**Kick-off: pneumatic swing clamp, 25 bore, right hand**

Fixture builders and small machine shops buy our work-holding from the catalogue. They want an air-driven clamp that swings its arm aside for loading, then swings back and presses the workpiece down. We expect 3,000 a year, at a middle price: cost matters, but not before repeatability.

**Function**
- 25 mm bore, double acting. Coming down, the arm turns 90 degrees clockwise (seen from above) over 14 mm, then clamps straight down for 12 mm.
- Rated pull of at least 150 N at 0.5 MPa, reckoned as pressure times area, as the trade does.
- Filtered air, 0.15 to 1.0 MPa, at up to 200 mm/s. The arm must still swing at 0.15 MPa.
- Swing angle within 1.5 degrees.
- It survives an arm blocked in mid-swing at 1.0 MPa, taken as 4.4 N m on the arm.
- It presses at least 25 mm from the axis without marking finished aluminium. The user can adjust the contact height by 8 mm and point the arm in any direction, with hand tools.

**Fit**
- Four M4 screws on a 30 mm square, driven from above; two M5 ports for gasket fittings, both on one side.
- Body within a 45 mm square; arm sweep within 45 mm of the axis; 125 mm high at most with the arm raised.
- 400 g at most, as many ride on pallets.

**Duty**
- Chips and dust, 5 to 60 °C, one million cycles between reseals. Seals must be replaceable on a bench.

We have CNC lathes, three-axis mills, saws and grinders. Outside firms do moulding, casting, forging, cold heading, sheet metal, heat treatment, plating, anodising, rubber and printing.

## Design

## What the clamp has to carry

A 25 mm bore and a 14 mm rod leave π/4 × (25² − 14²) = 337 mm² for clamping. That pulls 168.5 N at 0.5 MPa and 337 N at 1.0 MPa. Release uses the whole bore and pushes 491 N at 1.0 MPa.

I put the contact 30 mm from the axis. The worst loads at 1.0 MPa are then:

- **Clamping:** 337 N × 30 mm = 10.1 N m of bending in the rod.
- **Blocked arm:** 491 N × 8.91 mm/rad, the mean lead of the swing, makes 4.4 N m of torque, from the arm down to the mounting screws.
- **Low pressure:** 0.15 MPa gives only 50 N to overcome all friction.

## Turning the arm without making the clamp taller

| Choice | Option | Result |
|---|---|---|
| Cam | Grooves outside the rod, balls in the head | The grooves must stay below the rod seals for the whole 26 mm stroke. The clamp grows from 111 to about 137 mm; the limit is 125 |
| | **Fixed grooved shaft inside a hollow rod** | Adds no height |
| Followers | One ball | 4.4 N m / 4.2 mm = 1,050 N on one side of the shaft |
| | **Three balls** | 350 N each, balanced |
| Body | Screwed-on head | M2.5 screws in the 5 mm barrel wall leave 1.25 mm on each side |
| | **Closed head, cover below** | The cover screws go into the wider base |
| Arm joint | 24-tooth spline | Sets the arm only in 15 degree steps |
| | **1:5 taper and screw** | Any direction |

The heights add up from the mounting face: cover to 11, piston 13, stroke 26, so the bore's roof is at 50 mm. The head ends at 65. The arm's underside stops at 69 and its top at 85, or 111 raised.

The M4 screws set the barrel. They stand 21.2 mm from the axis with heads of 3.5 mm radius, which leaves 17.7 mm. The barrel is 35 mm across.

## Cam, balls and swing angle

The shaft is 7.9 mm across, with three grooves 1.8 mm deep. Each runs straight for 12 mm, then turns 90 degrees in 14 mm. A 2 mm blend at each end of the turn avoids a jolt. At 200 mm/s the arm reaches 1,500 degrees/s in 0.01 s, and its 45 kg mm² × 2,600 rad/s² needs 0.12 N m. Between the blends, 0.5 MPa gives 168.5 N × 7.64 mm/rad = 1.3 N m. The grooves run 1 mm past the stroke, so the balls are never the stops.

The balls sit in radial holes in a retainer under the piston. A hard bushing backs them. The blocked-arm torque passes through:

- **Shaft:** on the 4.29 mm core alone, 16 × 4,400 / (π × 4.29³) = 284 MPa of shear, against roughly 500 MPa at yield for hardened 42CrMo4.
- **Cross pin, 3 mm:** 4.4 N m / 9 mm = 489 N at each end, or 69 MPa.
- **Retainer dowel, 2.5 mm:** 4.4 N m / 9.1 mm = 484 N, or 99 MPa.
- **Three M2 retainer screws:** the blocked push of 491 N gives 164 N each, or 79 MPa.
- **Six cover screws:** 4.4 N m / (6 × 15 mm) = 49 N each, which friction under the heads holds from 410 N of preload, well within an M2.5.

I mill and polish the grooves but do not grind them. They leave up to 0.04 mm beside each ball: 2 × 0.04 / 4.2 rad = 1.1 degrees of play. The ball holes and cross pin add a little, so the ball holes are ground to 4.01 mm and the grooves gauged.

## Rod, guides and seals

The rod's weakest section is where the taper starts, 12.8 mm across with an M6 hole. There 10.1 N m / 196 mm³ = 52 MPa, or ±26 about its mean at each clamping. Tripled for fretting at the taper's edge that is 78, against about 200 MPa that C45 endures.

While clamping, the rod guide and the piston's wear ring stand 30 to 42 mm apart. Each takes up to 10.1 N m / 29.8 mm = 340 N. On the 6.8 mm guide that is 3.6 MPa, so the chromed rod runs in the greased, anodised head without a bush. The wear ring has 0.05 mm to the bore and the piston 0.15 mm, so plastic touches first.

The piston O-ring is squeezed only 10%, to save drag at 0.15 MPa. A packing with a dust lip keeps chips off the guide.

## Arm and contact

The arm screw, at 6 N m, pulls with about 5 kN. At a friction of 0.12 the taper presses with 22.8 kN in all and holds 22.8 kN × 0.12 × 6.07 mm = 16.6 N m, over three times the blocked torque. The same wedging puts roughly 290 MPa into the walls beside the socket, and about 360 at its mouth, where they are 1.6 mm thick, so the arm needs bright drawn C45, which yields at 500 MPa. An M8 × 1 thread above the socket takes a screw that jacks the arm off.

An M6 bolt with a lock nut sets the height. Its PTFE pad protects the work.

## Materials and processes at 3,000 a year

| Piece | Material | Process | What it asks of the shape |
|---|---|---|---|
| Body | aluminium 6061-T6 | sawn, turned, drilled, anodised | long airway runs straight up from the cover's recess, where a drill can start |
| Rear cover | aluminium 6061-T6 | turned, milled, anodised | round corners in the nest |
| Piston rod | steel C45 | turned, ground, hard chromed | one piece, room for chrome |
| Cam shaft, ball retainer, ball bushing | 42CrMo4 | turned, milled, hardened, ground | groove rims open out for three-axis milling |
| Wear ring | acetal | turned, slit | 1 mm gap |
| Arm | steel C45 | sawn, milled, taper bored, blackened | straight faces of square bar |
| Clamp bolt | C10C | cold headed, thread rolled, zinc plated | recess and lip formed with the head |
| Contact pad | PTFE | turned | collar to hold it |
| Label | PET | die cut | rounded corners |

A steel body would weigh nearly three times as much and break the mass limit. A die-cast one needs a tool, and its bore and seal grooves would still be machined.

Balls, pins, screws, the nut and five NBR seals are bought.

## Air

The clamp itself has no cables. The fixture supplies a 5/2 valve, a check valve, pressure switch and hand vent for the clamping line, exhaust throttles and two hoses. Both ports sit in the base. In the head, the upper one would have only about 7 mm for its fitting when the bolt's head passes. The upper port clamps, through a 2.05 mm airway up the 5 mm barrel wall, which leaves about 1.5 mm on each side. It ends in a groove under the bore's roof, 0.2 mm above the highest place of the piston seal's groove, and a set screw with sealant plugs its lower end. The lower port releases, through a 1.5 mm airway: 491 mm² × 200 mm/s / 1.77 mm² = 56 m/s.

## Assembly and reseal

1. Screw the airway's plug into the body with thread sealant. Fit the rod seals in the body, the O-rings on piston, cover and shaft, and the wear ring and dowel in the piston.
2. Slide the retainer onto the shaft, feed in the balls and drop the bushing over them.
3. Lower the piston over this and screw the retainer to it.
4. Fit the cover and cross pin, grease everything, and push the unit in from below.
5. Fit six cover screws and the set screw that holds the pin.
6. Fit arm, bolt and nut. Test for leaks, stroke and angle, then apply the label.

To reseal, shut off the air, vent the clamping line by hand and unbolt the clamp. Take out the arm screw, jack off the arm, take out the set screw and the cover screws, and draw the unit out downwards. Drive out the cross pin to reach the shaft's O-ring.

## Check against the brief

| Target | Verdict |
|---|---|
| Bore, stroke, 90 degrees clockwise | Met: 25 mm, 14 + 12 mm |
| 150 N rated pull at 0.5 MPa | Met: 168.5 N |
| Swings at 0.15 MPa | To be tested: drag estimated at 27 to 36 N greased, up to 48 N with the thickest seal cord, against 50 N. The check valve must be in the line for this, as each 0.01 MPa lost in it costs 3.4 N. With the thickest cord that already stalls the arm, so cords must be sorted or the seal's groove deepened |
| 200 mm/s | To be tested |
| Angle within 1.5 degrees | To be tested on every clamp: 88.7 to 91.3 estimated with the holes at nominal size, so only 0.2 to spare, which the largest holes allowed can use up; the cross pin's, now up to 3.026 mm, must be held closer. For repeatability, the play moves the pad by 30 mm × 0.023 rad = 0.7 mm |
| Blocked arm, 4.4 N m | To be tested: shaft, pins and taper hold; ball contact is estimated at just under 4 GPa, against 4.2 for bearing steel. 42CrMo4 is softer, so its limit must be worked out, or the shaft made of bearing steel |
| Contact 25 mm out | Met: 30 mm |
| 8 mm of height setting | Met: 4 up, 6 down |
| Any arm direction | To be tested: the taper takes any angle, and over the ports the pad at its lowest stays 47.5 − 15 = 32.5 mm above the middle of the upper port, clear of its fitting. Jacking the arm off is to be tested, as the M8 screw bears only on the narrow rim of the rod's M6 hole; if that gives way, an M6 set screw in the hole must take the load |
| M4 square, M5 ports on one side | Met: 4.5 mm holes 30 mm apart, both ports in one face |
| 45 mm square, 45 mm sweep, 125 mm high | Met: 40, 40 and 111 mm (113 with the bolt set fully up) |
| 400 g | About 350 g estimated; to be weighed |
| No marks on the work | To be tested |
| 5 to 60 °C, chips, one million cycles | To be tested |
| Bench reseal | To be tested: the unit comes out from below, but only once the arm has been jacked off |
| Middle price | Not costed; to be worked out before release |

Weak spots:

- The offset load rubs in both guides. At a friction of 0.15, the force at the pad can fall from 168.5 to about 130 N, before seal drag.
- The pad sees 337 N / 32 mm² = 10.5 MPa at full pressure and may creep, as plain PTFE yields at about that. It must give way to a firmer plastic such as acetal, tested for marks.
- An arm blocked inside a blend loads the cam with more than 4.4 N m, so the swing must be kept clear. Halfway into one it is 491 N × 15.3 mm/rad = 7.5 N m, and the taper slips only at 16.6. This stays open: the taper must be set to slip sooner, or the cam be made stronger.
- The clamping airway is 44.5 mm deep and 2.05 mm wide, about 22 times its width, so the drill can wander towards walls of only 1.5 mm. It needs a pilot hole and pecking, before the port and the roof groove are cut across its path.
- Air alone holds the work. If the supply fails, so does the clamping. The catalogue and the instructions must therefore require a pilot-operated check valve in the clamping line, close to the port, and between the two a pressure switch that stops the machine and a hand vent, as the valve keeps the arm pressing after the supply is shut off. All three belong to the fixture, where they add cost and take room; a clamp fitted without them lets go when the air fails.

design.py (build123d, millimetres) builds the pieces and their assembly, and ends with product, the parts list, where each made piece names the folder of its shop programs. Its other words: bodies: what moves as one, the first standing still; joins: how the copies of a body hold; joints: a tree, each at 0 in the pose drawn; holds_by: the pair that keeps a setting, or hand, or load; flexible: thin and springy; stops: copies that meet at the end of a range; followers: pushed along until they touch; order: each copy with the way it comes from, and how far; show: about six seconds of the product at work; stands: false if it is held, hung or bolted down; mounted: what a wall, door or bench holds; set: formed after fitting; comes_out: pulls right out; pushed: stays until it is moved on; carries: the load of its use; yearly: how many are made in a year; spec: the ratings, loads, sizes and flows of such a product; turn: leaves its place by turning; drives: what moves each axis; tools: tool points with their payload; tolerances: datums, sizes and fits that matter, by piece.

FILE: design.py
"""Pneumatic swing clamp, 25 bore: 14 mm of stroke swing the arm 90 degrees clockwise, 12 mm more clamp straight down."""

import math
from itertools import pairwise

from build123d import *


# Stroke and air
BORE, ROD = 25, 14
CLAMP_STROKE, SWING_STROKE, SWING = 12, 14, 90
STROKE = CLAMP_STROKE + SWING_STROKE
CAM_LEAD = SWING_STROKE * 360 / SWING  # the mean lead, right hand
LIFT = 6.5
RATED_MPA, TOP_MPA, SPEED = 0.5, 1.0, 200
CLEAR_BORE = 1.2  # what the air needs at that speed
PULL_AREA = math.pi / 4 * (BORE**2 - ROD**2)
STALL_TORQUE = math.pi / 4 * BORE**2 * TOP_MPA * CAM_LEAD / (2 * math.pi) / 1000  # N m, if the arm is blocked on its way up

# Threads and edges
PITCH = {2: 0.4, 2.5: 0.45, 4: 0.7, 5: 0.8, 6: 1, 8: 1}  # M8 is fine, the others coarse
DRILL_POINT = 140
EDGE = 0.3
LEAD_IN, LEAD_IN_SIDE = 0.7, 0.4  # 30 degree mouths that O-rings enter

# Body
BASE, BASE_H, CORNERS = 40, 23, 51
BARREL, BODY_H, BARREL_EDGE, ROOT = 35, 65, 1, 0.4
MOUNT_PITCH, MOUNT_HOLE = 30, 4.5  # for four M4 screws of the fixture
RECESS, RECESS_H = 36, 6  # takes the cover's flange
PACKING_GROOVE, PACKING_Z, PACKING_W = 19, 60.8, 3
MOUTH = 15  # clear of the rod, so the wall over the packing bears nothing; the dust lip fills the gap
ROD_RING_GROOVE, ROD_RING_Z = 16.6, 52  # under 12% squeeze on the chromed rod; the greased guide lies between the two seals
CORD, CORD_GROOVE_W, CORD_GROOVE_DEPTH = 1.5, 2, 1.15  # the three small O-rings
PORT, PORT_THREAD, PORT_DRILL = 5, 5, 7.5  # M5 x 0.8 ports for gasket fittings
UPPER_PORT_Y, UPPER_PORT_Z = 8.5, 15  # in the base too, so that the clamp bolt passes well above its fitting
LOWER_PORT_Y, LOWER_PORT_Z = -8.5, 9.5
LOWER_AIRWAY, LOWER_AIRWAY_Z, LOWER_AIRWAY_DEPTH = 1.5, 10, 12.5
UPPER_AIRWAY_TURN, UPPER_AIRWAY_DEPTH = 30, 44.5  # up the barrel wall from the cover's recess, midway between two cover screws
PLUG, PLUG_L, PLUG_THREAD = 2.5, 4, 5  # a set screw with sealant shuts the airway below its port
ROOF_GROOVE, ROOF_GROOVE_W = 30, 2  # leads the airway into the bore, just above the piston seal's highest place

# Rear cover
COVER_SUNK, COVER_TOP = 0.2, 11  # above the mounting face
FLANGE, SPIGOT = RECESS - 0.1, BORE - 0.06
FLANGE_H, COVER_H = RECESS_H - COVER_SUNK, COVER_TOP - COVER_SUNK
COVER_RING_Z, SPIGOT_H, COVER_BOSS = 6.3, 9.1, 18
COVER_SCREW, COVER_SCREW_L, COVER_SCREWS, COVER_PCD = 2.5, 8, 6, 30
COVER_HOLE, COVER_CBORE, COVER_CBORE_H = 2.8, 4.8, 2.7
COVER_THREAD, COVER_DRILL = 6.2, 7.6
PIN, PIN_L, PIN_Z = 3, 24, COVER_SUNK + FLANGE_H / 2  # an m6 dowel
PIN_HOLE, PIN_CSK = PIN + 0.02, 3.8  # a push fit once the cover is anodised
PIN_REAM, PIN_DRILL, REAM_STOCK, KNOCK_OUT = 30, 31, 0.2, 2
SET_SCREW, SET_SCREW_L, SET_SUNK = 4, 8, 0.25  # screwed into the cover, it holds the pin against the hole's step
SET_HOLE, SET_THREAD, SET_DRILL = 4.4, 7.3, 8.5

# Piston rod
PISTON, PISTON_H, PISTON_RIM_H, PISTON_BOSS = BORE - 0.3, 13, 12, 17
ROD_GROUND = ROD - 0.09  # e7 in the anodised guide once it has its 20 microns of chrome
WEAR_Z, WEAR_W, WEAR_ROOT, WEAR_GAP = 3, 3, 22.5, 1
WEAR_RING = BORE - 0.1
SEAL_Z, SEAL_W, SEAL_ROOT, SEAL_CORD = 7.8, 3, 20.7, 2.4  # squeezed 10%: tight under side load, and light enough for 0.15 MPa to swing the arm
HOLLOW, HOLLOW_H = 8.5, 42
TAPER, TAPER_D, TAPER_SEAT = 1 / 5, 12.8, 6.6  # self-holding; its diameter at the arm's underside and its length in the arm
ROD_LEAD_IN = 1  # the cone under the taper that opens the seals
ARM_SCREW, ARM_SCREW_L, ARM_THREAD, ARM_DRILL = 6, 16, 14.5, 17.5  # lengths
STRETCH_HOLE, STRETCH_L = 6.2, 4.5  # the rod's thread starts so deep, to leave the screw length to stretch
ARM_CLEAR = 4
ROOF = COVER_TOP + PISTON_H + STROKE
ROD_L = BODY_H + ARM_CLEAR + TAPER_SEAT - COVER_TOP

# Cam
SHAFT, SHAFT_SUNK, SHAFT_L = 8, 0.5, 51.5
FOOT, FOOT_H, FOOT_RING_Z = 12, 10.3, 6
SHAFT_GROUND, FOOT_TURNED = SHAFT - 0.1, FOOT - 0.1  # the foot floats on its pin, so the three balls centre the shaft and share the load
TAIL, TAIL_H, TAIL_FLAT = 10, 5, 4  # its shoulder stops the foot in the cover and its flat clocks it
TAIL_HOLE = PIN + 0.01  # a push fit on the cross pin in bare steel
TAIL_PLAY, NEST, NEST_CORNER = 0.05, 10.5, 2  # at shoulder and flat, so that neither fights the pin
NEST_H = SHAFT_SUNK + TAIL_H - TAIL_PLAY - COVER_SUNK
RELIEF, RELIEF_W, SHAFT_TIP = 7.5, 1.5, 0.8
BALL, BALLS, BALL_RADIUS, BALL_Z = 4, 3, 4.2, 5  # centres from the axis and above the piston's underside
BALL_PLAY = 0.04  # to each flank at most, as the grooves are milled, polished and gauged but not ground
FLANK_R, CONTACT, WRAP = 2.25, 40, 55  # gothic groove: the ball bears 40 degrees from the floor, on arcs that run to 55
RIM = 44  # beyond the arcs the rims fall away at this slope, so that three axes reach a whole groove
BLEND, OVERRUN = 2, 1  # the swing starts and ends over a blend; the grooves run on, so the balls are never the stops
CAM_RATE = SWING / (SWING_STROKE - BLEND)  # degrees a mm between the blends
CAM_STAGES = [-OVERRUN, CLAMP_STROKE, CLAMP_STROKE + BLEND, STROKE - BLEND, STROKE, STROKE + OVERRUN]  # straight, blend, helix, blend, straight
TRACK_Z = COVER_TOP + BALL_Z - SHAFT_SUNK
PLATE, PLATE_H, NECK, NECK_H, BALL_HOLE = 23, 2, 11.5, 6, BALL + 0.01  # the ball holes are ground, as their play shows at the arm
PLATE_GROUND, NECK_BORE = PLATE - 0.04, 8.2  # the rim centres the retainer, and the neck clears the shaft
PLATE_SCREW, PLATE_SCREW_L, PLATE_SCREWS, PLATE_PCD = 2, 5, 3, 17.4
PLATE_SCREW_START = 180 / BALLS  # between the balls, so that solid metal backs each seat
PLATE_HOLE, PLATE_CSK, PLATE_THREAD, PLATE_DRILL = 2.3, 4.8, 3.9, 4.8
DOWEL, DOWEL_L, DOWEL_Y, DOWEL_SUNK = 2.5, 6, 9.1, 0.2  # clocks the retainer and carries its torque
DOWEL_HOLE, DOWEL_DRILL, NOTCH = DOWEL - 0.01, 4.9, DOWEL + 0.02  # pressed into the piston, and a slip fit in the plate's notch
DOWEL_REAM = DOWEL_SUNK + DOWEL_L - PLATE_H
NOTCH_Y = DOWEL_Y - EDGE
BUSH, BUSH_BORE, END_PLAY = 14, 11.8, 0.2
BUSH_GROUND = BUSH - 0.03
BALL_SEAT = BALL + 0.2  # three flutes in the bushing's bore
SEAT_RADIUS = BALL_RADIUS - (BALL_SEAT - BALL) / 2

# Arm and clamp bolt
ARM_L, ARM_W, ARM_H, HEEL, REACH = 48, 16, 16, 9, 30
SLOPE_L, SLOPE_DROP = 18, 4
ARM_CBORE, ARM_CBORE_H = 11, 6
JACK = 8  # the arm screw passes through this thread; an M8 x 1 screw in it lifts the arm off the taper
SOCKET_H, SOCKET_CORNER = TAPER_SEAT + 0.4, 0.4
BOLT, BOLT_L, BOLT_CSK, HEX, HEAD_H = 6, 24, 6.8, 10, 3.5
BOLT_IN, BOLT_POINT = 14, 0.6  # how deep it stands in the arm, and the chamfer of its tip
BOLT_BLANK, BOLT_NECK = BOLT - 0.65 * PITCH[BOLT], 1.5  # the rolled thread stops short of the head
NUT_H, NUT_GAP = 3, 4
PAD, PAD_IN, PAD_OUT, PAD_COLLAR, PAD_RECESS = 7, 2, 2, 7.8, 8  # collar and recess
STAKE_H, STAKE_W = 0.4, 0.5  # the lip that is closed over the pad's collar, and its wall as headed
STAKE_BLANK_H = STAKE_H * (PAD_RECESS**2 - PAD**2) / ((PAD_RECESS + 2 * STAKE_W) ** 2 - PAD_RECESS**2)
TIP = HEEL - ARM_L
SLOPE = math.degrees(math.atan2(SLOPE_DROP, SLOPE_L))
BOLT_MOUTH_Z = ARM_H - SLOPE_DROP + (-REACH - TIP) * SLOPE_DROP / SLOPE_L

# Label
LABEL_W, LABEL_H, LABEL_T, LABEL_CORNER = 30, 20.5, 0.1, 1.5

# Bought seals and screws
ROD_RING, SEAL_RING, COVER_RING, SHAFT_RING = 14, 20.3, 22.5, 9.5  # bores of the O-rings
PACKING_H, LIP = 2.5, 0.2  # its lips back up the O-ring and keep the grease in; they are drawn so far into rod and groove
DUST_LIP_H, DUST_LIP = 3.6, 0.15  # a third lip faces out and wipes the rod
PLATE_SCREW_HEAD = 2.24 * PLATE_SCREW  # ISO 10642

UP = (Align.CENTER, Align.CENTER, Align.MIN)
DOWN = (Align.CENTER, Align.CENTER, Align.MAX)


def point_length(d):
    """Height of a drill's point."""
    return d / 2 / math.tan(math.radians(DRILL_POINT / 2))


def taper_radius(depth):
    """Radius of the rod's taper at this depth in the arm."""
    return (TAPER_D - depth * TAPER) / 2


def polar(radius, degrees):
    return radius * math.cos(math.radians(degrees)), radius * math.sin(math.radians(degrees))


def on_circle(pcd, count, start=0):
    return [polar(pcd / 2, start + 360 * k / count) for k in range(count)]


def track_plane(rise):
    """Square across a cam groove at the ball's centre, with the piston so far above its bottom stop; x points away from the axis."""
    done = min(max(rise - CLAMP_STROKE, 0), SWING_STROKE)
    near = min(done, SWING_STROKE - done)  # to the nearer end of the swing
    rate = CAM_RATE * min(near / BLEND, 1)
    turn = rate * (near - min(near, BLEND) / 2)
    x, y = polar(BALL_RADIUS, turn if near == done else SWING - turn)
    return Plane((x, y, TRACK_Z + rise), x_dir=(x, y, 0), z_dir=(-y * math.radians(rate), x * math.radians(rate), 1))


def flank(angle, clear=0):
    """Point of the groove's section on its arc, at this angle from the floor, or so far clear of it."""
    return Vector(polar(FLANK_R - clear, 180 - angle)) - Vector(polar(FLANK_R - BALL / 2, 180 - CONTACT)) + Vector(0, BALL_PLAY)


def floor_angle(clear=0):
    """The angle at which the two flanks meet."""
    return math.degrees(math.asin(-flank(0).Y / (FLANK_R - clear)))


def section(*points):
    """Half the section of a turned shape, from (radius, z) points."""
    with BuildSketch(Plane.XZ, mode=Mode.PRIVATE) as half:
        with BuildLine():
            Polyline(*points, close=True)
        make_face()
    return half.sketch


def groove(face, root, z, width):
    """Section points of a groove from one diameter to another, going up."""
    return [(face / 2, z), (root / 2, z), (root / 2, z + width), (face / 2, z + width)]


def blind_hole(d, depth, mouth=None, mouth_depth=0, lead=EDGE, flat=False):
    """What a pointed or flat drill takes out below z = 0, its first part opened by a tap or reamer."""
    wall = [(mouth / 2, -mouth_depth), (mouth / 2, -lead), (mouth / 2 + lead, 0)] if mouth else []
    with BuildPart(mode=Mode.PRIVATE) as hole:
        revolve(section((0, 0), (0, -depth - (0 if flat else point_length(d))), (d / 2, -depth), (d / 2, -mouth_depth), *wall), Axis.Z)
    return hole.part


def tapped_hole(d, thread, depth, lead=EDGE, flat=False):
    return blind_hole(d - PITCH[d], depth, d, thread, lead, flat)


def facing(at, way):
    """A place on a face that looks that way."""
    return Plane(origin=at, z_dir=way).location


def make_body():
    """Base, barrel and closed head in one piece; the mounting face is z = 0."""
    rod, bore, mouth = ROD / 2, BORE / 2, MOUTH / 2
    with BuildPart() as body:
        with BuildSketch():
            Rectangle(BASE, BASE)
            Circle(CORNERS / 2, mode=Mode.INTERSECT)
        extrude(amount=BASE_H)
        with GridLocations(MOUNT_PITCH, MOUNT_PITCH, 2, 2):
            Hole(MOUNT_HOLE / 2)
        levels = body.edges().group_by(Axis.Z)
        chamfer(levels[0] + levels[-1], EDGE)
        # Barrel
        with BuildSketch(Plane.XY.offset(BASE_H)):
            Circle(BARREL / 2)
        extrude(amount=BODY_H - BASE_H)
        fillet(body.edges().sort_by(Axis.Z)[-1], BARREL_EDGE)
        fillet(body.edges().filter_by(GeomType.CIRCLE).filter_by(lambda e: math.isclose(e.radius, BARREL / 2)).sort_by(Axis.Z)[0], ROOT)
        # Cover recess, bore, and the rod guide between its two seal grooves
        revolve(section((0, 0), (RECESS / 2 + EDGE, 0), (RECESS / 2, EDGE), (RECESS / 2, RECESS_H),
                        (bore + LEAD_IN_SIDE, RECESS_H), (bore, RECESS_H + LEAD_IN),
                        *groove(BORE, ROOF_GROOVE, ROOF - ROOF_GROOVE_W, ROOF_GROOVE_W)[:-1], (rod + LEAD_IN, ROOF), (rod, ROOF + LEAD_IN),
                        *groove(ROD, ROD_RING_GROOVE, ROD_RING_Z, CORD_GROOVE_W), *groove(ROD, PACKING_GROOVE, PACKING_Z, PACKING_W)[:-1],
                        (mouth, PACKING_Z + PACKING_W), (mouth, BODY_H - EDGE / 3), (mouth + EDGE / 3, BODY_H), (0, BODY_H)), Axis.Z, mode=Mode.SUBTRACT)
        with Locations(*[facing((x, y, RECESS_H), (0, 0, -1)) for x, y in on_circle(COVER_PCD, COVER_SCREWS)]):
            add(tapped_hole(COVER_SCREW, COVER_THREAD, COVER_DRILL, EDGE / 3), mode=Mode.SUBTRACT)
        # Clamping port, and its airway up the barrel wall to the groove under the roof, its mouth tapped for the plug
        with Locations(facing((BASE / 2, UPPER_PORT_Y, UPPER_PORT_Z), (1, 0, 0))):
            add(tapped_hole(PORT, PORT_THREAD, PORT_DRILL, flat=True), mode=Mode.SUBTRACT)
        with Locations(facing((*polar(COVER_PCD / 2, UPPER_AIRWAY_TURN), RECESS_H), (0, 0, -1))):
            add(tapped_hole(PLUG, PLUG_THREAD, UPPER_AIRWAY_DEPTH, EDGE / 3), mode=Mode.SUBTRACT)
        # Release port, and its airway into the bore above the cover's seal
        with Locations(facing((BASE / 2, LOWER_PORT_Y, LOWER_PORT_Z), (1, 0, 0))):
            add(tapped_hole(PORT, PORT_THREAD, PORT_DRILL, flat=True), mode=Mode.SUBTRACT)
        with Locations(facing((BASE / 2, LOWER_PORT_Y, LOWER_AIRWAY_Z), (1, 0, 0))):
            add(blind_hole(LOWER_AIRWAY, LOWER_AIRWAY_DEPTH), mode=Mode.SUBTRACT)
        # Way in for the set screw, in line with the cross pin
        with Locations(facing((0, BASE / 2, PIN_Z), (0, 1, 0))):
            Hole(SET_HOLE / 2, BASE - RECESS)
    return body.part


def make_rear_cover():
    """Stepped disc that shuts the bore and carries the cam shaft; its boss is the bottom stop."""
    flange, spigot, foot = FLANGE / 2, SPIGOT / 2, FOOT / 2
    with BuildPart() as cover:
        revolve(section((0, 0), (flange - EDGE / 2, 0), (flange, EDGE / 2), (flange, FLANGE_H - EDGE), (flange - EDGE, FLANGE_H), (spigot, FLANGE_H),
                        *groove(SPIGOT, BORE - 2 * CORD_GROOVE_DEPTH, COVER_RING_Z, CORD_GROOVE_W), (spigot, SPIGOT_H - EDGE), (spigot - EDGE, SPIGOT_H),
                        (COVER_BOSS / 2 + 1, SPIGOT_H), (COVER_BOSS / 2, COVER_H), (foot + LEAD_IN_SIDE, COVER_H), (foot, COVER_H - LEAD_IN),
                        (foot, NEST_H), (0, NEST_H)), Axis.Z)
        # Nest for the cam shaft's tail and its flat
        with BuildSketch() as nest:
            Circle(NEST / 2)
            with Locations((0, TAIL_FLAT + TAIL_PLAY + NEST / 2)):
                Rectangle(NEST, NEST, mode=Mode.SUBTRACT)
            fillet(nest.vertices().group_by(Axis.Y)[-1], NEST_CORNER)
        extrude(amount=NEST_H, mode=Mode.SUBTRACT)
        with Locations(*[facing((x, y, 0), (0, 0, -1)) for x, y in on_circle(COVER_PCD, COVER_SCREWS)]):
            CounterBoreHole(COVER_HOLE / 2, COVER_CBORE / 2, COVER_CBORE_H, FLANGE_H)
        # Reamed hole for the cross pin, its mouth tapped for the set screw; a punch drives the pin out from the far side
        with Locations(facing((0, flange, PIN_Z - COVER_SUNK), (0, 1, 0))):
            add(blind_hole(PIN - REAM_STOCK, PIN_DRILL), mode=Mode.SUBTRACT)
            Cylinder(PIN_HOLE / 2, PIN_REAM, align=DOWN, mode=Mode.SUBTRACT)
            add(tapped_hole(SET_SCREW, SET_THREAD, SET_DRILL, EDGE / 2), mode=Mode.SUBTRACT)
            Hole(KNOCK_OUT / 2)
    return cover.part


def make_piston_rod():
    """Piston and hollow rod in one piece; the boss on the piston is the top stop."""
    piston, rod, plate, bush, hollow = PISTON / 2, ROD_GROUND / 2, PLATE / 2, BUSH / 2, HOLLOW / 2
    pocket = PLATE_H + NECK_H + END_PLAY
    with BuildPart() as part:
        revolve(section((0, 0), (piston - EDGE, 0), (piston, EDGE),
                        *groove(PISTON, WEAR_ROOT, WEAR_Z, WEAR_W + END_PLAY), *groove(PISTON, SEAL_ROOT, SEAL_Z, SEAL_W),
                        (piston, PISTON_RIM_H - EDGE), (piston - EDGE, PISTON_RIM_H), (PISTON_BOSS / 2 + PISTON_H - PISTON_RIM_H, PISTON_RIM_H),
                        (PISTON_BOSS / 2, PISTON_H), (rod, PISTON_H), (rod, ROD_L - TAPER_SEAT - ROD_LEAD_IN), (taper_radius(0), ROD_L - TAPER_SEAT),
                        (taper_radius(TAPER_SEAT - EDGE), ROD_L - EDGE), (taper_radius(TAPER_SEAT) - EDGE, ROD_L), (0, ROD_L)), Axis.Z)
        # Recesses for the retainer and the bushing, and the hollow for the cam shaft
        revolve(section((0, 0), (plate + EDGE / 2, 0), (plate, EDGE / 2), (plate, PLATE_H), (bush + EDGE, PLATE_H), (bush, PLATE_H + EDGE), (bush, pocket),
                        (hollow + EDGE, pocket), (hollow, pocket + EDGE), (hollow, HOLLOW_H), (0, HOLLOW_H + point_length(HOLLOW))), Axis.Z, mode=Mode.SUBTRACT)
        with Locations(*[facing((x, y, PLATE_H), (0, 0, -1)) for x, y in on_circle(PLATE_PCD, PLATE_SCREWS, PLATE_SCREW_START)]):
            add(tapped_hole(PLATE_SCREW, PLATE_THREAD, PLATE_DRILL, EDGE / 3), mode=Mode.SUBTRACT)
        with Locations(facing((0, DOWEL_Y, PLATE_H), (0, 0, -1))):
            add(blind_hole(DOWEL - REAM_STOCK, DOWEL_DRILL, DOWEL_HOLE, DOWEL_REAM, EDGE / 2), mode=Mode.SUBTRACT)
        with Locations((0, 0, ROD_L)):
            add(tapped_hole(ARM_SCREW, ARM_THREAD, ARM_DRILL), mode=Mode.SUBTRACT)
            add(blind_hole(STRETCH_HOLE, STRETCH_L), mode=Mode.SUBTRACT)
    return part.part


def ball_track():
    """What one cam groove takes out: straight, blend, helix, blend, straight, and a round end at each."""
    with BuildSketch(mode=Mode.PRIVATE) as half:
        with BuildLine():
            arc = ThreePointArc((flank(floor_angle()).X, 0), flank(CONTACT), flank(WRAP))
            rim = PolarLine(arc @ 1, -flank(WRAP).X, 90 - RIM, length_mode=LengthMode.HORIZONTAL)
            Polyline(rim @ 1, (0, 0), arc @ 0)
        make_face()
    with BuildSketch(mode=Mode.PRIVATE) as whole:
        add(half.sketch)
        mirror(about=Plane.XZ)
    with BuildPart(mode=Mode.PRIVATE) as track:
        for low, high in pairwise(CAM_STAGES):
            steps = 24 if CLAMP_STROKE <= low < STROKE else 1
            loft([track_plane(low + (high - low) * k / steps) * whole.face() for k in range(steps + 1)])
        for rise, way in ((CAM_STAGES[0], -1), (CAM_STAGES[-1], 1)):
            end = track_plane(rise)
            revolve(end * half.face(), Axis(end.origin, way * end.x_dir), 180)
    return track.part


def make_cam_shaft():
    """Fixed shaft with three closed ball grooves, its foot sealed and pinned in the cover."""
    tail, foot, shaft, track = TAIL / 2, FOOT_TURNED / 2, SHAFT_GROUND / 2, ball_track()
    with BuildPart() as cam:
        revolve(section((0, 0), (tail - EDGE, 0), (tail, EDGE), (tail, TAIL_H), (foot - EDGE, TAIL_H), (foot, TAIL_H + EDGE),
                        *groove(FOOT_TURNED, FOOT - 2 * CORD_GROOVE_DEPTH, FOOT_RING_Z, CORD_GROOVE_W),
                        (foot, FOOT_H - EDGE), (foot - EDGE, FOOT_H), (RELIEF / 2, FOOT_H), (RELIEF / 2, FOOT_H + RELIEF_W), (shaft, FOOT_H + RELIEF_W),
                        (shaft, SHAFT_L - SHAFT_TIP), (shaft - SHAFT_TIP, SHAFT_L), (0, SHAFT_L)), Axis.Z)
        with PolarLocations(0, BALLS):
            add(track, mode=Mode.SUBTRACT)
        # The tail's flat with its lead-in, and the pin hole square to it
        with BuildSketch(Plane.YZ):
            Polygon((TAIL_FLAT - EDGE, 0), (foot, 0), (foot, TAIL_H), (TAIL_FLAT, TAIL_H), (TAIL_FLAT, EDGE), align=None)
        extrude(amount=tail, both=True, mode=Mode.SUBTRACT)
        with Locations(facing((0, TAIL_FLAT, PIN_Z - SHAFT_SUNK), (0, 1, 0))):
            CounterSinkHole(TAIL_HOLE / 2, PIN_CSK / 2, TAIL, 90)
    return cam.part


def make_ball_retainer():
    """Plate under the piston, whose neck holds the balls in radial holes."""
    plate, neck, bore, top = PLATE_GROUND / 2, NECK / 2, NECK_BORE / 2, PLATE_H + NECK_H
    with BuildPart() as retainer:
        revolve(section((bore + EDGE, 0), (plate, 0), (plate, PLATE_H - EDGE), (plate - EDGE, PLATE_H), (neck, PLATE_H),
                        (neck, top - EDGE), (neck - EDGE, top), (bore + EDGE, top), (bore, top - EDGE), (bore, EDGE)), Axis.Z)
        with PolarLocations(BALL_RADIUS, BALLS), Locations((0, 0, BALL_Z)):
            Cylinder(BALL_HOLE / 2, BALL_RADIUS, rotation=(0, 90, 0), mode=Mode.SUBTRACT)
        with Locations(*[facing((x, y, 0), (0, 0, -1)) for x, y in on_circle(PLATE_PCD, PLATE_SCREWS, PLATE_SCREW_START)]):
            CounterSinkHole(PLATE_HOLE / 2, PLATE_CSK / 2, PLATE_H, 90)
        # Notch for the dowel, open to the rim so that it only clocks
        with BuildSketch():
            SlotCenterPoint((0, PLATE / 2), (0, NOTCH_Y), NOTCH)
        extrude(amount=PLATE_H, mode=Mode.SUBTRACT)
    return retainer.part


def make_ball_bushing():
    """Hard ring that keeps the balls in their grooves, with a close seat for each."""
    with BuildPart() as bushing:
        Cylinder(BUSH_GROUND / 2, NECK_H, align=UP)
        Hole(BUSH_BORE / 2)
        chamfer(bushing.edges().filter_by(GeomType.CIRCLE), EDGE)
        with PolarLocations(SEAT_RADIUS, BALLS):
            Hole(BALL_SEAT / 2)
    return bushing.part


def make_wear_ring():
    """Split band that guides the piston in the bore."""
    with BuildPart() as ring:
        with BuildSketch():
            Circle(WEAR_RING / 2)
            Circle(WEAR_ROOT / 2, mode=Mode.SUBTRACT)
            with Locations((0, BORE / 2)):
                Rectangle(WEAR_GAP, BORE / 2, mode=Mode.SUBTRACT)
        extrude(amount=WEAR_W)
    return ring.part


def make_arm():
    """Its origin is where the rod's axis meets the underside."""
    with BuildPart() as socket:
        revolve(section((0, 0), (taper_radius(0) + EDGE, 0), (taper_radius(EDGE), EDGE), (taper_radius(SOCKET_H), SOCKET_H), (0, SOCKET_H)), Axis.Z)
        fillet(socket.edges().sort_by(Axis.Z)[-1], SOCKET_CORNER)
    with BuildPart() as arm:
        with BuildSketch(Plane.XZ):
            Polygon((TIP, 0), (HEEL, 0), (HEEL, ARM_H), (TIP + SLOPE_L, ARM_H), (TIP, ARM_H - SLOPE_DROP), align=None)
        extrude(amount=ARM_W / 2, both=True)
        crease = arm.edges().filter_by(Axis.Y).group_by(Axis.Z)[-1].sort_by(Axis.X)[0]
        chamfer([edge for edge in arm.edges() if not edge.is_same(crease)], EDGE)
        # The taper lets the arm be set to any direction
        add(socket.part, mode=Mode.SUBTRACT)
        with Locations((0, 0, ARM_H)):
            CounterBoreHole(JACK / 2, ARM_CBORE / 2, ARM_CBORE_H)
        # Thread of the clamp bolt, countersunk square to each face
        with Locations(facing((-REACH, 0, 0), (0, 0, -1))):
            CounterSinkHole(BOLT / 2, BOLT_CSK / 2, ARM_H, 90)
        with Locations(Location((-REACH, 0, BOLT_MOUTH_Z), (0, -SLOPE, 0))):
            CounterSinkHole(BOLT / 4, BOLT_CSK / 2, BOLT / 2, 90)
    return arm.part


def hexagon(height):
    """A hexagon for the 10 mm spanner, its corners chamfered at 30 degrees."""
    flat, corner = HEX / 2 - 0.1, HEX / math.sqrt(3) + 0.1
    drop = (corner - flat) * math.tan(math.radians(30))
    with BuildPart(mode=Mode.PRIVATE) as head:
        with BuildSketch():
            RegularPolygon(HEX / 2, 6, major_radius=False)
        extrude(amount=height)
        revolve(section((0, 0), (flat, 0), (corner, drop), (corner, height - drop), (flat, height), (0, height)), Axis.Z, mode=Mode.INTERSECT)
    return head.part


def make_clamp_bolt(staked=True):
    """Stands head down, with a recess for the pad; as headed, its lip stands out of the face."""
    with BuildPart() as bolt:
        add(hexagon(HEAD_H))
        revolve(section((0, HEAD_H), (BOLT_BLANK / 2, HEAD_H), (BOLT_BLANK / 2, HEAD_H + BOLT_NECK), (BOLT / 2, HEAD_H + BOLT_NECK + BOLT_POINT),
                        (BOLT / 2, HEAD_H + BOLT_L), (0, HEAD_H + BOLT_L)), Axis.Z)
        chamfer(bolt.edges().sort_by(Axis.Z)[-1], BOLT_POINT)
        Cylinder(PAD_RECESS / 2, PAD_IN, align=UP, mode=Mode.SUBTRACT)
        outer, inner = (PAD_RECESS, PAD) if staked else (PAD_RECESS + 2 * STAKE_W, PAD_RECESS)
        with BuildSketch():
            Circle(outer / 2)
            Circle(inner / 2, mode=Mode.SUBTRACT)
        extrude(amount=STAKE_H if staked else -STAKE_BLANK_H)
    return bolt.part


def make_contact_pad():
    with BuildPart() as pad:
        Cylinder(PAD / 2, PAD_OUT + PAD_IN, align=UP)
        with Locations((0, 0, PAD_OUT + STAKE_H)):
            Cylinder(PAD_COLLAR / 2, PAD_IN - STAKE_H, align=UP)
        fillet(pad.edges().sort_by(Axis.Z)[0], EDGE)
        chamfer(pad.edges().sort_by(Axis.Z)[-1], EDGE)
    return pad.part


def make_label():
    with BuildPart() as label:
        with BuildSketch():
            RectangleRounded(LABEL_W, LABEL_H, LABEL_CORNER)
        extrude(amount=LABEL_T)
    return label.part


# Bought parts


def key_socket(key, top):
    with BuildSketch(Plane.XY.offset(top), mode=Mode.PRIVATE) as socket:
        RegularPolygon(key / 2, 6, major_radius=False)
    return socket.sketch


def cap_screw(d, length, head, key):
    with BuildPart() as screw:
        Cylinder(head / 2, d, align=UP)
        Cylinder(d / 2, length, align=DOWN)
        chamfer(screw.edges().sort_by(Axis.Z)[0], d / 10)
        fillet(screw.edges().sort_by(Axis.Z)[-1], d / 15)
        extrude(key_socket(key, d), -0.55 * d, mode=Mode.SUBTRACT)
    return screw.part


def make_arm_screw():
    return cap_screw(ARM_SCREW, ARM_SCREW_L, head=10, key=5)


def make_cover_screw():
    return cap_screw(COVER_SCREW, COVER_SCREW_L, head=4.5, key=2)


def make_retainer_screw():
    shank, head = PLATE_SCREW / 2, PLATE_SCREW_HEAD / 2
    with BuildPart() as screw:
        revolve(section((0, 0), (0, -PLATE_SCREW_L), (shank, -PLATE_SCREW_L), (shank, shank - head), (head, 0)), Axis.Z)
        chamfer(screw.edges().sort_by(Axis.Z)[0], PLATE_SCREW / 10)
        extrude(key_socket(1.3, 0), -0.9, mode=Mode.SUBTRACT)
    return screw.part


def set_screw(d, length, key):
    with BuildPart() as screw:
        Cylinder(d / 2, length, align=DOWN)
        chamfer(screw.edges().sort_by(Axis.Z)[0], EDGE)
        extrude(key_socket(key, 0), -0.4 * d, mode=Mode.SUBTRACT)
    return screw.part


def make_set_screw():
    return set_screw(SET_SCREW, SET_SCREW_L, key=1.5)


def make_airway_plug():
    return set_screw(PLUG, PLUG_L, key=1.3)


def make_lock_nut():
    with BuildPart() as nut:
        add(hexagon(NUT_H))
        Hole(BOLT / 2)
    return nut.part


def dowel(d, length):
    with BuildPart() as pin:
        Cylinder(d / 2, length, align=UP)
        chamfer(pin.edges().filter_by(GeomType.CIRCLE), d / 10)
    return pin.part


def make_cross_pin():
    return dowel(PIN, PIN_L)


def make_retainer_dowel():
    return dowel(DOWEL, DOWEL_L)


def make_ball():
    with BuildPart() as ball:
        Sphere(BALL / 2)
    return ball.part


def o_ring(bore, cord):
    with BuildPart() as ring:
        Torus((bore + cord) / 2, cord / 2)
    return ring.part


def make_rod_o_ring():
    return o_ring(ROD_RING, CORD)


def make_piston_seal():
    return o_ring(SEAL_RING, SEAL_CORD)


def make_cover_o_ring():
    return o_ring(COVER_RING, CORD)


def make_shaft_o_ring():
    return o_ring(SHAFT_RING, CORD)


def make_rod_packing():
    inner, outer = ROD / 2, PACKING_GROOVE / 2
    with BuildPart() as packing:
        revolve(section((inner - LIP, 0.3), (inner + 0.5, 0), (inner + 1, 1.3), (outer - 1, 1.3), (outer - 0.5, 0), (outer + LIP, 0.3),
                        (outer - 0.1, 1.6), (outer - 0.1, PACKING_H), (MOUTH / 2, PACKING_H), (MOUTH / 2, DUST_LIP_H - 0.5),
                        (inner + DUST_LIP, DUST_LIP_H), (inner - DUST_LIP, DUST_LIP_H), (inner + 0.05, PACKING_H), (inner + 0.05, 1.6)), Axis.Z)
    return packing.part


PISTON_Z = COVER_TOP + LIFT
ARM_Z = BODY_H + ARM_CLEAR + LIFT
BOLT_Z = ARM_Z + BOLT_IN - BOLT_L - HEAD_H

if __name__ == "__main__":
    ball, retainer_screw, cover_screw = make_ball(), make_retainer_screw(), make_cover_screw()
    assembly = Compound(children=[
        Location((0, 0, 0)) * make_body(),  # Body-1
        Location((*polar(COVER_PCD / 2, UPPER_AIRWAY_TURN), RECESS_H + SET_SUNK), (180, 0, 0)) * make_airway_plug(),  # Airway plug-1
        Location((0, -BASE / 2, BASE_H / 2), (90, 0, 0)) * make_label(),  # Label-1
        Location((0, 0, PACKING_Z + PACKING_W - PACKING_H)) * make_rod_packing(),  # Rod packing-1
        Location((0, 0, ROD_RING_Z + CORD_GROOVE_W / 2)) * make_rod_o_ring(),  # Rod O-ring-1
        Location((0, 0, COVER_SUNK)) * make_rear_cover(),  # Rear cover-1
        Location((0, 0, COVER_SUNK + COVER_RING_Z + CORD_GROOVE_W / 2)) * make_cover_o_ring(),  # Cover O-ring-1
        *[Location((x, y, COVER_SUNK + COVER_CBORE_H), (180, 0, 0)) * cover_screw for x, y in on_circle(COVER_PCD, COVER_SCREWS)],  # Cover screw
        Location((0, 0, SHAFT_SUNK)) * make_cam_shaft(),  # Cam shaft-1
        Location((0, 0, SHAFT_SUNK + FOOT_RING_Z + CORD_GROOVE_W / 2)) * make_shaft_o_ring(),  # Shaft O-ring-1
        Location((0, BASE / 2 - SET_SUNK - SET_SCREW_L, PIN_Z), (90, 0, 0)) * make_cross_pin(),  # Cross pin-1
        Location((0, BASE / 2 - SET_SUNK, PIN_Z), (-90, 0, 0)) * make_set_screw(),  # Set screw-1
        Location((0, 0, PISTON_Z)) * make_piston_rod(),  # Piston rod-1
        Location((0, 0, PISTON_Z + SEAL_Z + SEAL_W / 2)) * make_piston_seal(),  # Piston seal-1
        Location((0, 0, PISTON_Z + WEAR_Z + END_PLAY / 2)) * make_wear_ring(),  # Wear ring-1
        Location((0, DOWEL_Y, PISTON_Z + DOWEL_SUNK)) * make_retainer_dowel(),  # Retainer dowel-1
        Location((0, 0, PISTON_Z)) * make_ball_retainer(),  # Ball retainer-1
        Location((0, 0, PISTON_Z + PLATE_H)) * make_ball_bushing(),  # Ball bushing-1
        *[Location((x, y, PISTON_Z + BALL_Z)) * ball for x, y in on_circle(2 * BALL_RADIUS, BALLS)],  # Ball
        *[Location((x, y, PISTON_Z + (PLATE_CSK - PLATE_SCREW_HEAD) / 2), (180, 0, 0)) * retainer_screw for x, y in on_circle(PLATE_PCD, PLATE_SCREWS, PLATE_SCREW_START)],  # Retainer screw
        Location((0, 0, ARM_Z)) * make_arm(),  # Arm-1
        Location((0, 0, ARM_Z + ARM_H - ARM_CBORE_H)) * make_arm_screw(),  # Arm screw-1
        Location((-REACH, 0, BOLT_Z)) * make_clamp_bolt(),  # Clamp bolt-1
        Location((-REACH, 0, BOLT_Z - PAD_OUT)) * make_contact_pad(),  # Contact pad-1
        Location((-REACH, 0, ARM_Z - NUT_GAP - NUT_H)) * make_lock_nut(),  # Lock nut-1
    ])

balls = [f"Ball-{k + 1}" for k in range(BALLS)]
retainer_screws = [f"Retainer screw-{k + 1}" for k in range(PLATE_SCREWS)]
cover_screws = [f"Cover screw-{k + 1}" for k in range(COVER_SCREWS)]
NUT_TURN = 360 * NUT_GAP / PITCH[BOLT]
NUT_BACK = 360 * (BOLT_L - BOLT_IN - NUT_GAP - NUT_H) / PITCH[BOLT]

product = {
    "name": "Pneumatic swing clamp, 25 bore, 90 degrees right",
    "yearly": 3000,
    "pieces": {
        "Body": {"folder": "body", "material": "aluminium 6061-T6", "finish": "anodised aluminium"},
        "Rear cover": {"folder": "rear_cover", "material": "aluminium 6061-T6", "finish": "anodised aluminium"},
        "Piston rod": {"folder": "piston_rod", "material": "steel C45", "finish": "chrome"},
        "Cam shaft": {"folder": "cam_shaft", "material": "alloy steel 42CrMo4", "finish": "steel"},
        "Ball retainer": {"folder": "ball_retainer", "material": "alloy steel 42CrMo4", "finish": "steel"},
        "Ball bushing": {"folder": "ball_bushing", "material": "alloy steel 42CrMo4", "finish": "steel"},
        "Wear ring": {"folder": "wear_ring", "material": "acetal (POM)", "finish": "white plastic", "flexible": True},
        # The arm is cut from bright drawn bar, C45+C, which yields at 500 MPa
        "Arm": {"folder": "arm", "material": "steel C45", "finish": "blackened steel",
                "threads": [{"male": False, "d": BOLT, "pitch": PITCH[BOLT], "from": [-REACH, 0, 0], "to": [-REACH, 0, BOLT_MOUTH_Z]}]},
        "Clamp bolt": {"folder": "clamp_bolt", "material": "cold-heading steel C10C", "finish": "zinc steel", "set": True,
                       "threads": [{"male": True, "d": BOLT, "pitch": PITCH[BOLT], "from": [0, 0, HEAD_H + BOLT_NECK + BOLT_POINT], "to": [0, 0, HEAD_H + BOLT_L]}]},
        "Contact pad": {"folder": "contact_pad", "material": "PTFE", "finish": "white plastic"},
        "Label": {"folder": "label", "material": "PET", "finish": "white plastic"},
        "Rod packing": {"bought": "NBR U-packing rod seal with dust lip 14x19x2.5/3.6", "material": "rubber NBR", "finish": "black rubber", "grams": 0.3},
        "Rod O-ring": {"bought": f"ORING {ROD_RING}x{CORD}", "material": "rubber NBR"},
        "Piston seal": {"bought": f"ORING {SEAL_RING}x{SEAL_CORD}", "material": "rubber NBR"},
        "Cover O-ring": {"bought": f"ORING {COVER_RING}x{CORD}", "material": "rubber NBR"},
        "Shaft O-ring": {"bought": f"ORING {SHAFT_RING}x{CORD}", "material": "rubber NBR"},
        "Ball": {"bought": f"BALL {BALL}"},
        "Cross pin": {"bought": f"ISO2338 {PIN}x{PIN_L}"},
        "Retainer dowel": {"bought": f"ISO2338 {DOWEL}x{DOWEL_L}"},
        "Set screw": {"bought": f"ISO4026 M{SET_SCREW}x{SET_SCREW_L}", "finish": "blackened steel"},
        "Airway plug": {"bought": f"ISO4026 M{PLUG}x{PLUG_L}", "finish": "blackened steel"},
        "Cover screw": {"bought": f"ISO4762 M{COVER_SCREW}x{COVER_SCREW_L}", "finish": "blackened steel"},
        "Retainer screw": {"bought": f"ISO10642 M{PLATE_SCREW}x{PLATE_SCREW_L}", "finish": "blackened steel"},
        "Arm screw": {"bought": f"ISO4762 M{ARM_SCREW}x{ARM_SCREW_L}", "finish": "zinc steel"},
        "Lock nut": {"bought": f"ISO4035 M{BOLT}", "finish": "zinc steel"},
    },
    "bodies": {
        "cylinder": ["Body-1"],
        "piston": ["Piston rod-1", "Piston seal-1", "Wear ring-1", "Retainer dowel-1", "Ball retainer-1", "Ball bushing-1", *balls, *retainer_screws, "Arm screw-1"],
        "arm": ["Arm-1"],
        "bolt": ["Clamp bolt-1", "Contact pad-1"],
        "nut": ["Lock nut-1"],
    },
    # The arm screw is tightened to 6 N m with the arm held; the taper then bears 16 N m, over three times the stall torque
    # The blends start and stop a full-speed swing with 0.12 N m; at stall the balls press their flanks with under 4 GPa and their seats with 3
    # Bore, rod guide, seals, grooves and balls are packed with NLGI 1 lithium grease for NBR
    "joins": [["Retainer dowel-1", "Piston rod-1", "press"], ["Clamp bolt-1", "Contact pad-1", "stake"], ["Label-1", "Body-1", "glue"]],
    "joints": [
        # rod.slide is the lift and rod.turn the swing
        {"name": "rod", "type": "turn-slide", "on": "cylinder", "moves": "piston", "at": [0, 0, BODY_H], "axis": [0, 0, 1],
         "range": {"slide": [-LIFT, STROKE - LIFT], "turn": [0, SWING]}},
        # With its screw out and the taper jacked free, the arm is set to any direction
        {"name": "arm direction", "type": "hinge", "on": "piston", "moves": "arm", "at": [0, 0, ARM_Z + TAPER_SEAT / 2], "axis": [0, 0, 1],
         "holds_by": ["Arm-1", "Piston rod-1"]},
        # The bolt is set to the work by spanner. It is free of the arm after 14 turns; the range runs on for its whole length
        {"name": "bolt height", "type": "screw", "on": "arm", "moves": "bolt", "at": [-REACH, 0, ARM_Z], "axis": [0, 0, 1], "pitch": PITCH[BOLT],
         "range": [-360 * BOLT_L / PITCH[BOLT], NUT_TURN], "comes_out": True, "holds_by": ["Lock nut-1", "Arm-1"]},
        {"name": "lock nut", "type": "screw", "on": "bolt", "moves": "nut", "at": [-REACH, 0, ARM_Z - NUT_GAP], "axis": [0, 0, 1], "pitch": PITCH[BOLT],
         "range": [-NUT_BACK, NUT_TURN]},
    ],
    "followers": [{"joint": "rod.turn", "between": ["Ball-1", "Cam shaft-1"], "pushed": True}],
    "stops": [
        {"joint": "rod.slide", "at": -LIFT, "between": ["Ball retainer-1", "Rear cover-1"]},
        {"joint": "rod.slide", "at": STROKE - LIFT, "between": ["Piston rod-1", "Body-1"]},
        {"joint": "bolt height", "at": NUT_TURN, "between": ["Lock nut-1", "Arm-1"]},
        {"joint": "lock nut", "at": -NUT_BACK, "between": ["Lock nut-1", "Clamp bolt-1"]},  # the head; the thread's run-out stops the nut two turns sooner
        {"joint": "lock nut", "at": NUT_TURN, "between": ["Lock nut-1", "Arm-1"]},
    ],
    # Supply: filtered air at 0.15 to 1.0 MPa from the fixture's 5/2 valve and throttles; the clamp has no cable, board or sensor.
    # The fixture's clamping line also has a pilot-operated check valve, a pressure switch and a hand vent.
    # The upper port feeds the room over the piston and clamps; the lower port feeds the room under it and releases.
    # Rated and peak are the pull at 0.5 and 1.0 MPa; the push, on the whole bore, is 245 and 491 N
    "drives": [{"joint": "rod.slide", "by": ["Body-1", "Piston rod-1"], "rated": round(PULL_AREA * RATED_MPA, 1), "peak": round(PULL_AREA * TOP_MPA), "speed": SPEED}],
    "tools": [{"on": "Contact pad-1", "at": [-REACH, 0, BOLT_Z - PAD_OUT], "payload_kg": round(PULL_AREA * RATED_MPA / 9.81)}],
    "order": [
        {"put": ["Body-1"]},
        {"put": ["Airway plug-1"], "from": [0, 0, -1], "travel": 15},
        {"put": ["Rod O-ring-1"], "from": [0, 0, 1], "travel": 20},
        {"put": ["Rod packing-1"], "from": [0, 0, 1], "travel": 15},
        {"group": "piston", "steps": [
            {"put": ["Piston rod-1"]},
            {"put": ["Retainer dowel-1"], "from": [0, 0, -1], "travel": 10},
            {"put": ["Piston seal-1"], "from": [0, 0, 1], "travel": 60},
            {"put": ["Wear ring-1"], "from": [0, 0, -1], "travel": 15}]},
        {"group": "cover", "steps": [
            {"put": ["Rear cover-1"]},
            {"put": ["Cover O-ring-1"], "from": [0, 0, 1], "travel": 15}]},
        {"group": "cartridge", "steps": [
            {"put": ["Cam shaft-1"]},
            {"put": ["Shaft O-ring-1"], "from": [0, 0, 1], "travel": 50},
            {"put": ["Ball retainer-1"], "from": [0, 0, 1], "travel": 40},
            *[{"put": [name], "from": [x, y, 0], "travel": 12} for name, (x, y) in zip(balls, on_circle(2, BALLS))],
            {"put": ["Ball bushing-1"], "from": [0, 0, 1], "travel": 40},
            {"put": ["@piston"], "from": [0, 0, 1], "travel": 40},
            {"put": retainer_screws, "from": [0, 0, -1], "travel": 25},
            {"put": ["@cover"], "from": [0, 0, -1], "travel": 20},
            {"put": ["Cross pin-1"], "from": [0, 1, 0], "travel": 35}]},
        {"put": ["@cartridge"], "from": [0, 0, -1], "travel": 85},
        {"put": cover_screws, "from": [0, 0, -1], "travel": 15},
        {"put": ["Set screw-1"], "from": [0, 1, 0], "travel": 10},
        {"group": "bolt", "steps": [
            {"put": ["Clamp bolt-1"]},
            {"put": ["Contact pad-1"], "from": [0, 0, -1], "travel": 10},
            {"put": ["Lock nut-1"], "from": [0, 0, 1], "travel": 25}]},
        {"put": ["Arm-1"], "from": [0, 0, 1], "travel": 15},
        {"put": ["Arm screw-1"], "from": [0, 0, 1], "travel": 25},
        {"put": ["@bolt"], "from": [0, 0, -1], "travel": 20},
        {"put": ["Label-1"], "from": [0, -1, 0], "travel": 10},
    ],
    "show": [
        {"move": {"lock nut": NUT_TURN}, "seconds": 0.6},
        {"move": {"rod.slide": CLAMP_STROKE - LIFT}, "seconds": 0.6, "steady": True},
        {"move": {"rod.slide": STROKE - LIFT}, "seconds": 1.8, "steady": True},
        {"move": {"rod.slide": CLAMP_STROKE - LIFT}, "seconds": 1.8, "steady": True},
        {"move": {"rod.slide": -LIFT}, "seconds": 1.2, "steady": True},
        {"move": {"rod.slide": 0}, "seconds": 0.7},
    ],
    "carries": [{"on": ["Contact pad-1"], "newtons": round(PULL_AREA * TOP_MPA), "way": [0, 0, 1]}],
    # The play of these holes adds to that of the grooves at the arm
    "tolerances": {
        "Cam shaft": {"features": [{"at": [0, 0, PIN_Z - SHAFT_SUNK], "d": TAIL_HOLE, "size": [-0.002, 0.016]}]},
        "Ball retainer": {"features": [{"at": [x, y, BALL_Z - BALL_HOLE / 2], "size": "H6"} for x, y in on_circle((NECK + NECK_BORE) / 2, BALLS)]},
    },
    "stands": False,  # bolted to a fixture, which also guards the swing
    "mounted": ["Body-1"],
    "spec": {
        "grams": 350,
        "size": [BASE / 2 - TIP, BASE, ARM_Z + ARM_H],
        "mates": [["Body-1", f"holes {MOUNT_PITCH}"], ["Body-1", f"M{PORT}"]],
        "loads": [{"in": "Body-1", "bar": 10 * TOP_MPA}, {"joint": "rod.turn", "newton_metres": round(STALL_TORQUE, 1)}],
        "flows": [
            {"of": "air", "bar": 10 * TOP_MPA, "in": [BASE / 2 - 1, UPPER_PORT_Y, UPPER_PORT_Z], "out": [(ROD + BORE) / 4, 0, ROOF - 3], "bore": CLEAR_BORE},
            {"of": "air", "bar": 10 * TOP_MPA, "in": [BASE / 2 - 1, LOWER_PORT_Y, LOWER_PORT_Z], "out": [0, LOWER_PORT_Y, COVER_TOP + 3], "bore": CLEAR_BORE},
        ],
    },
}
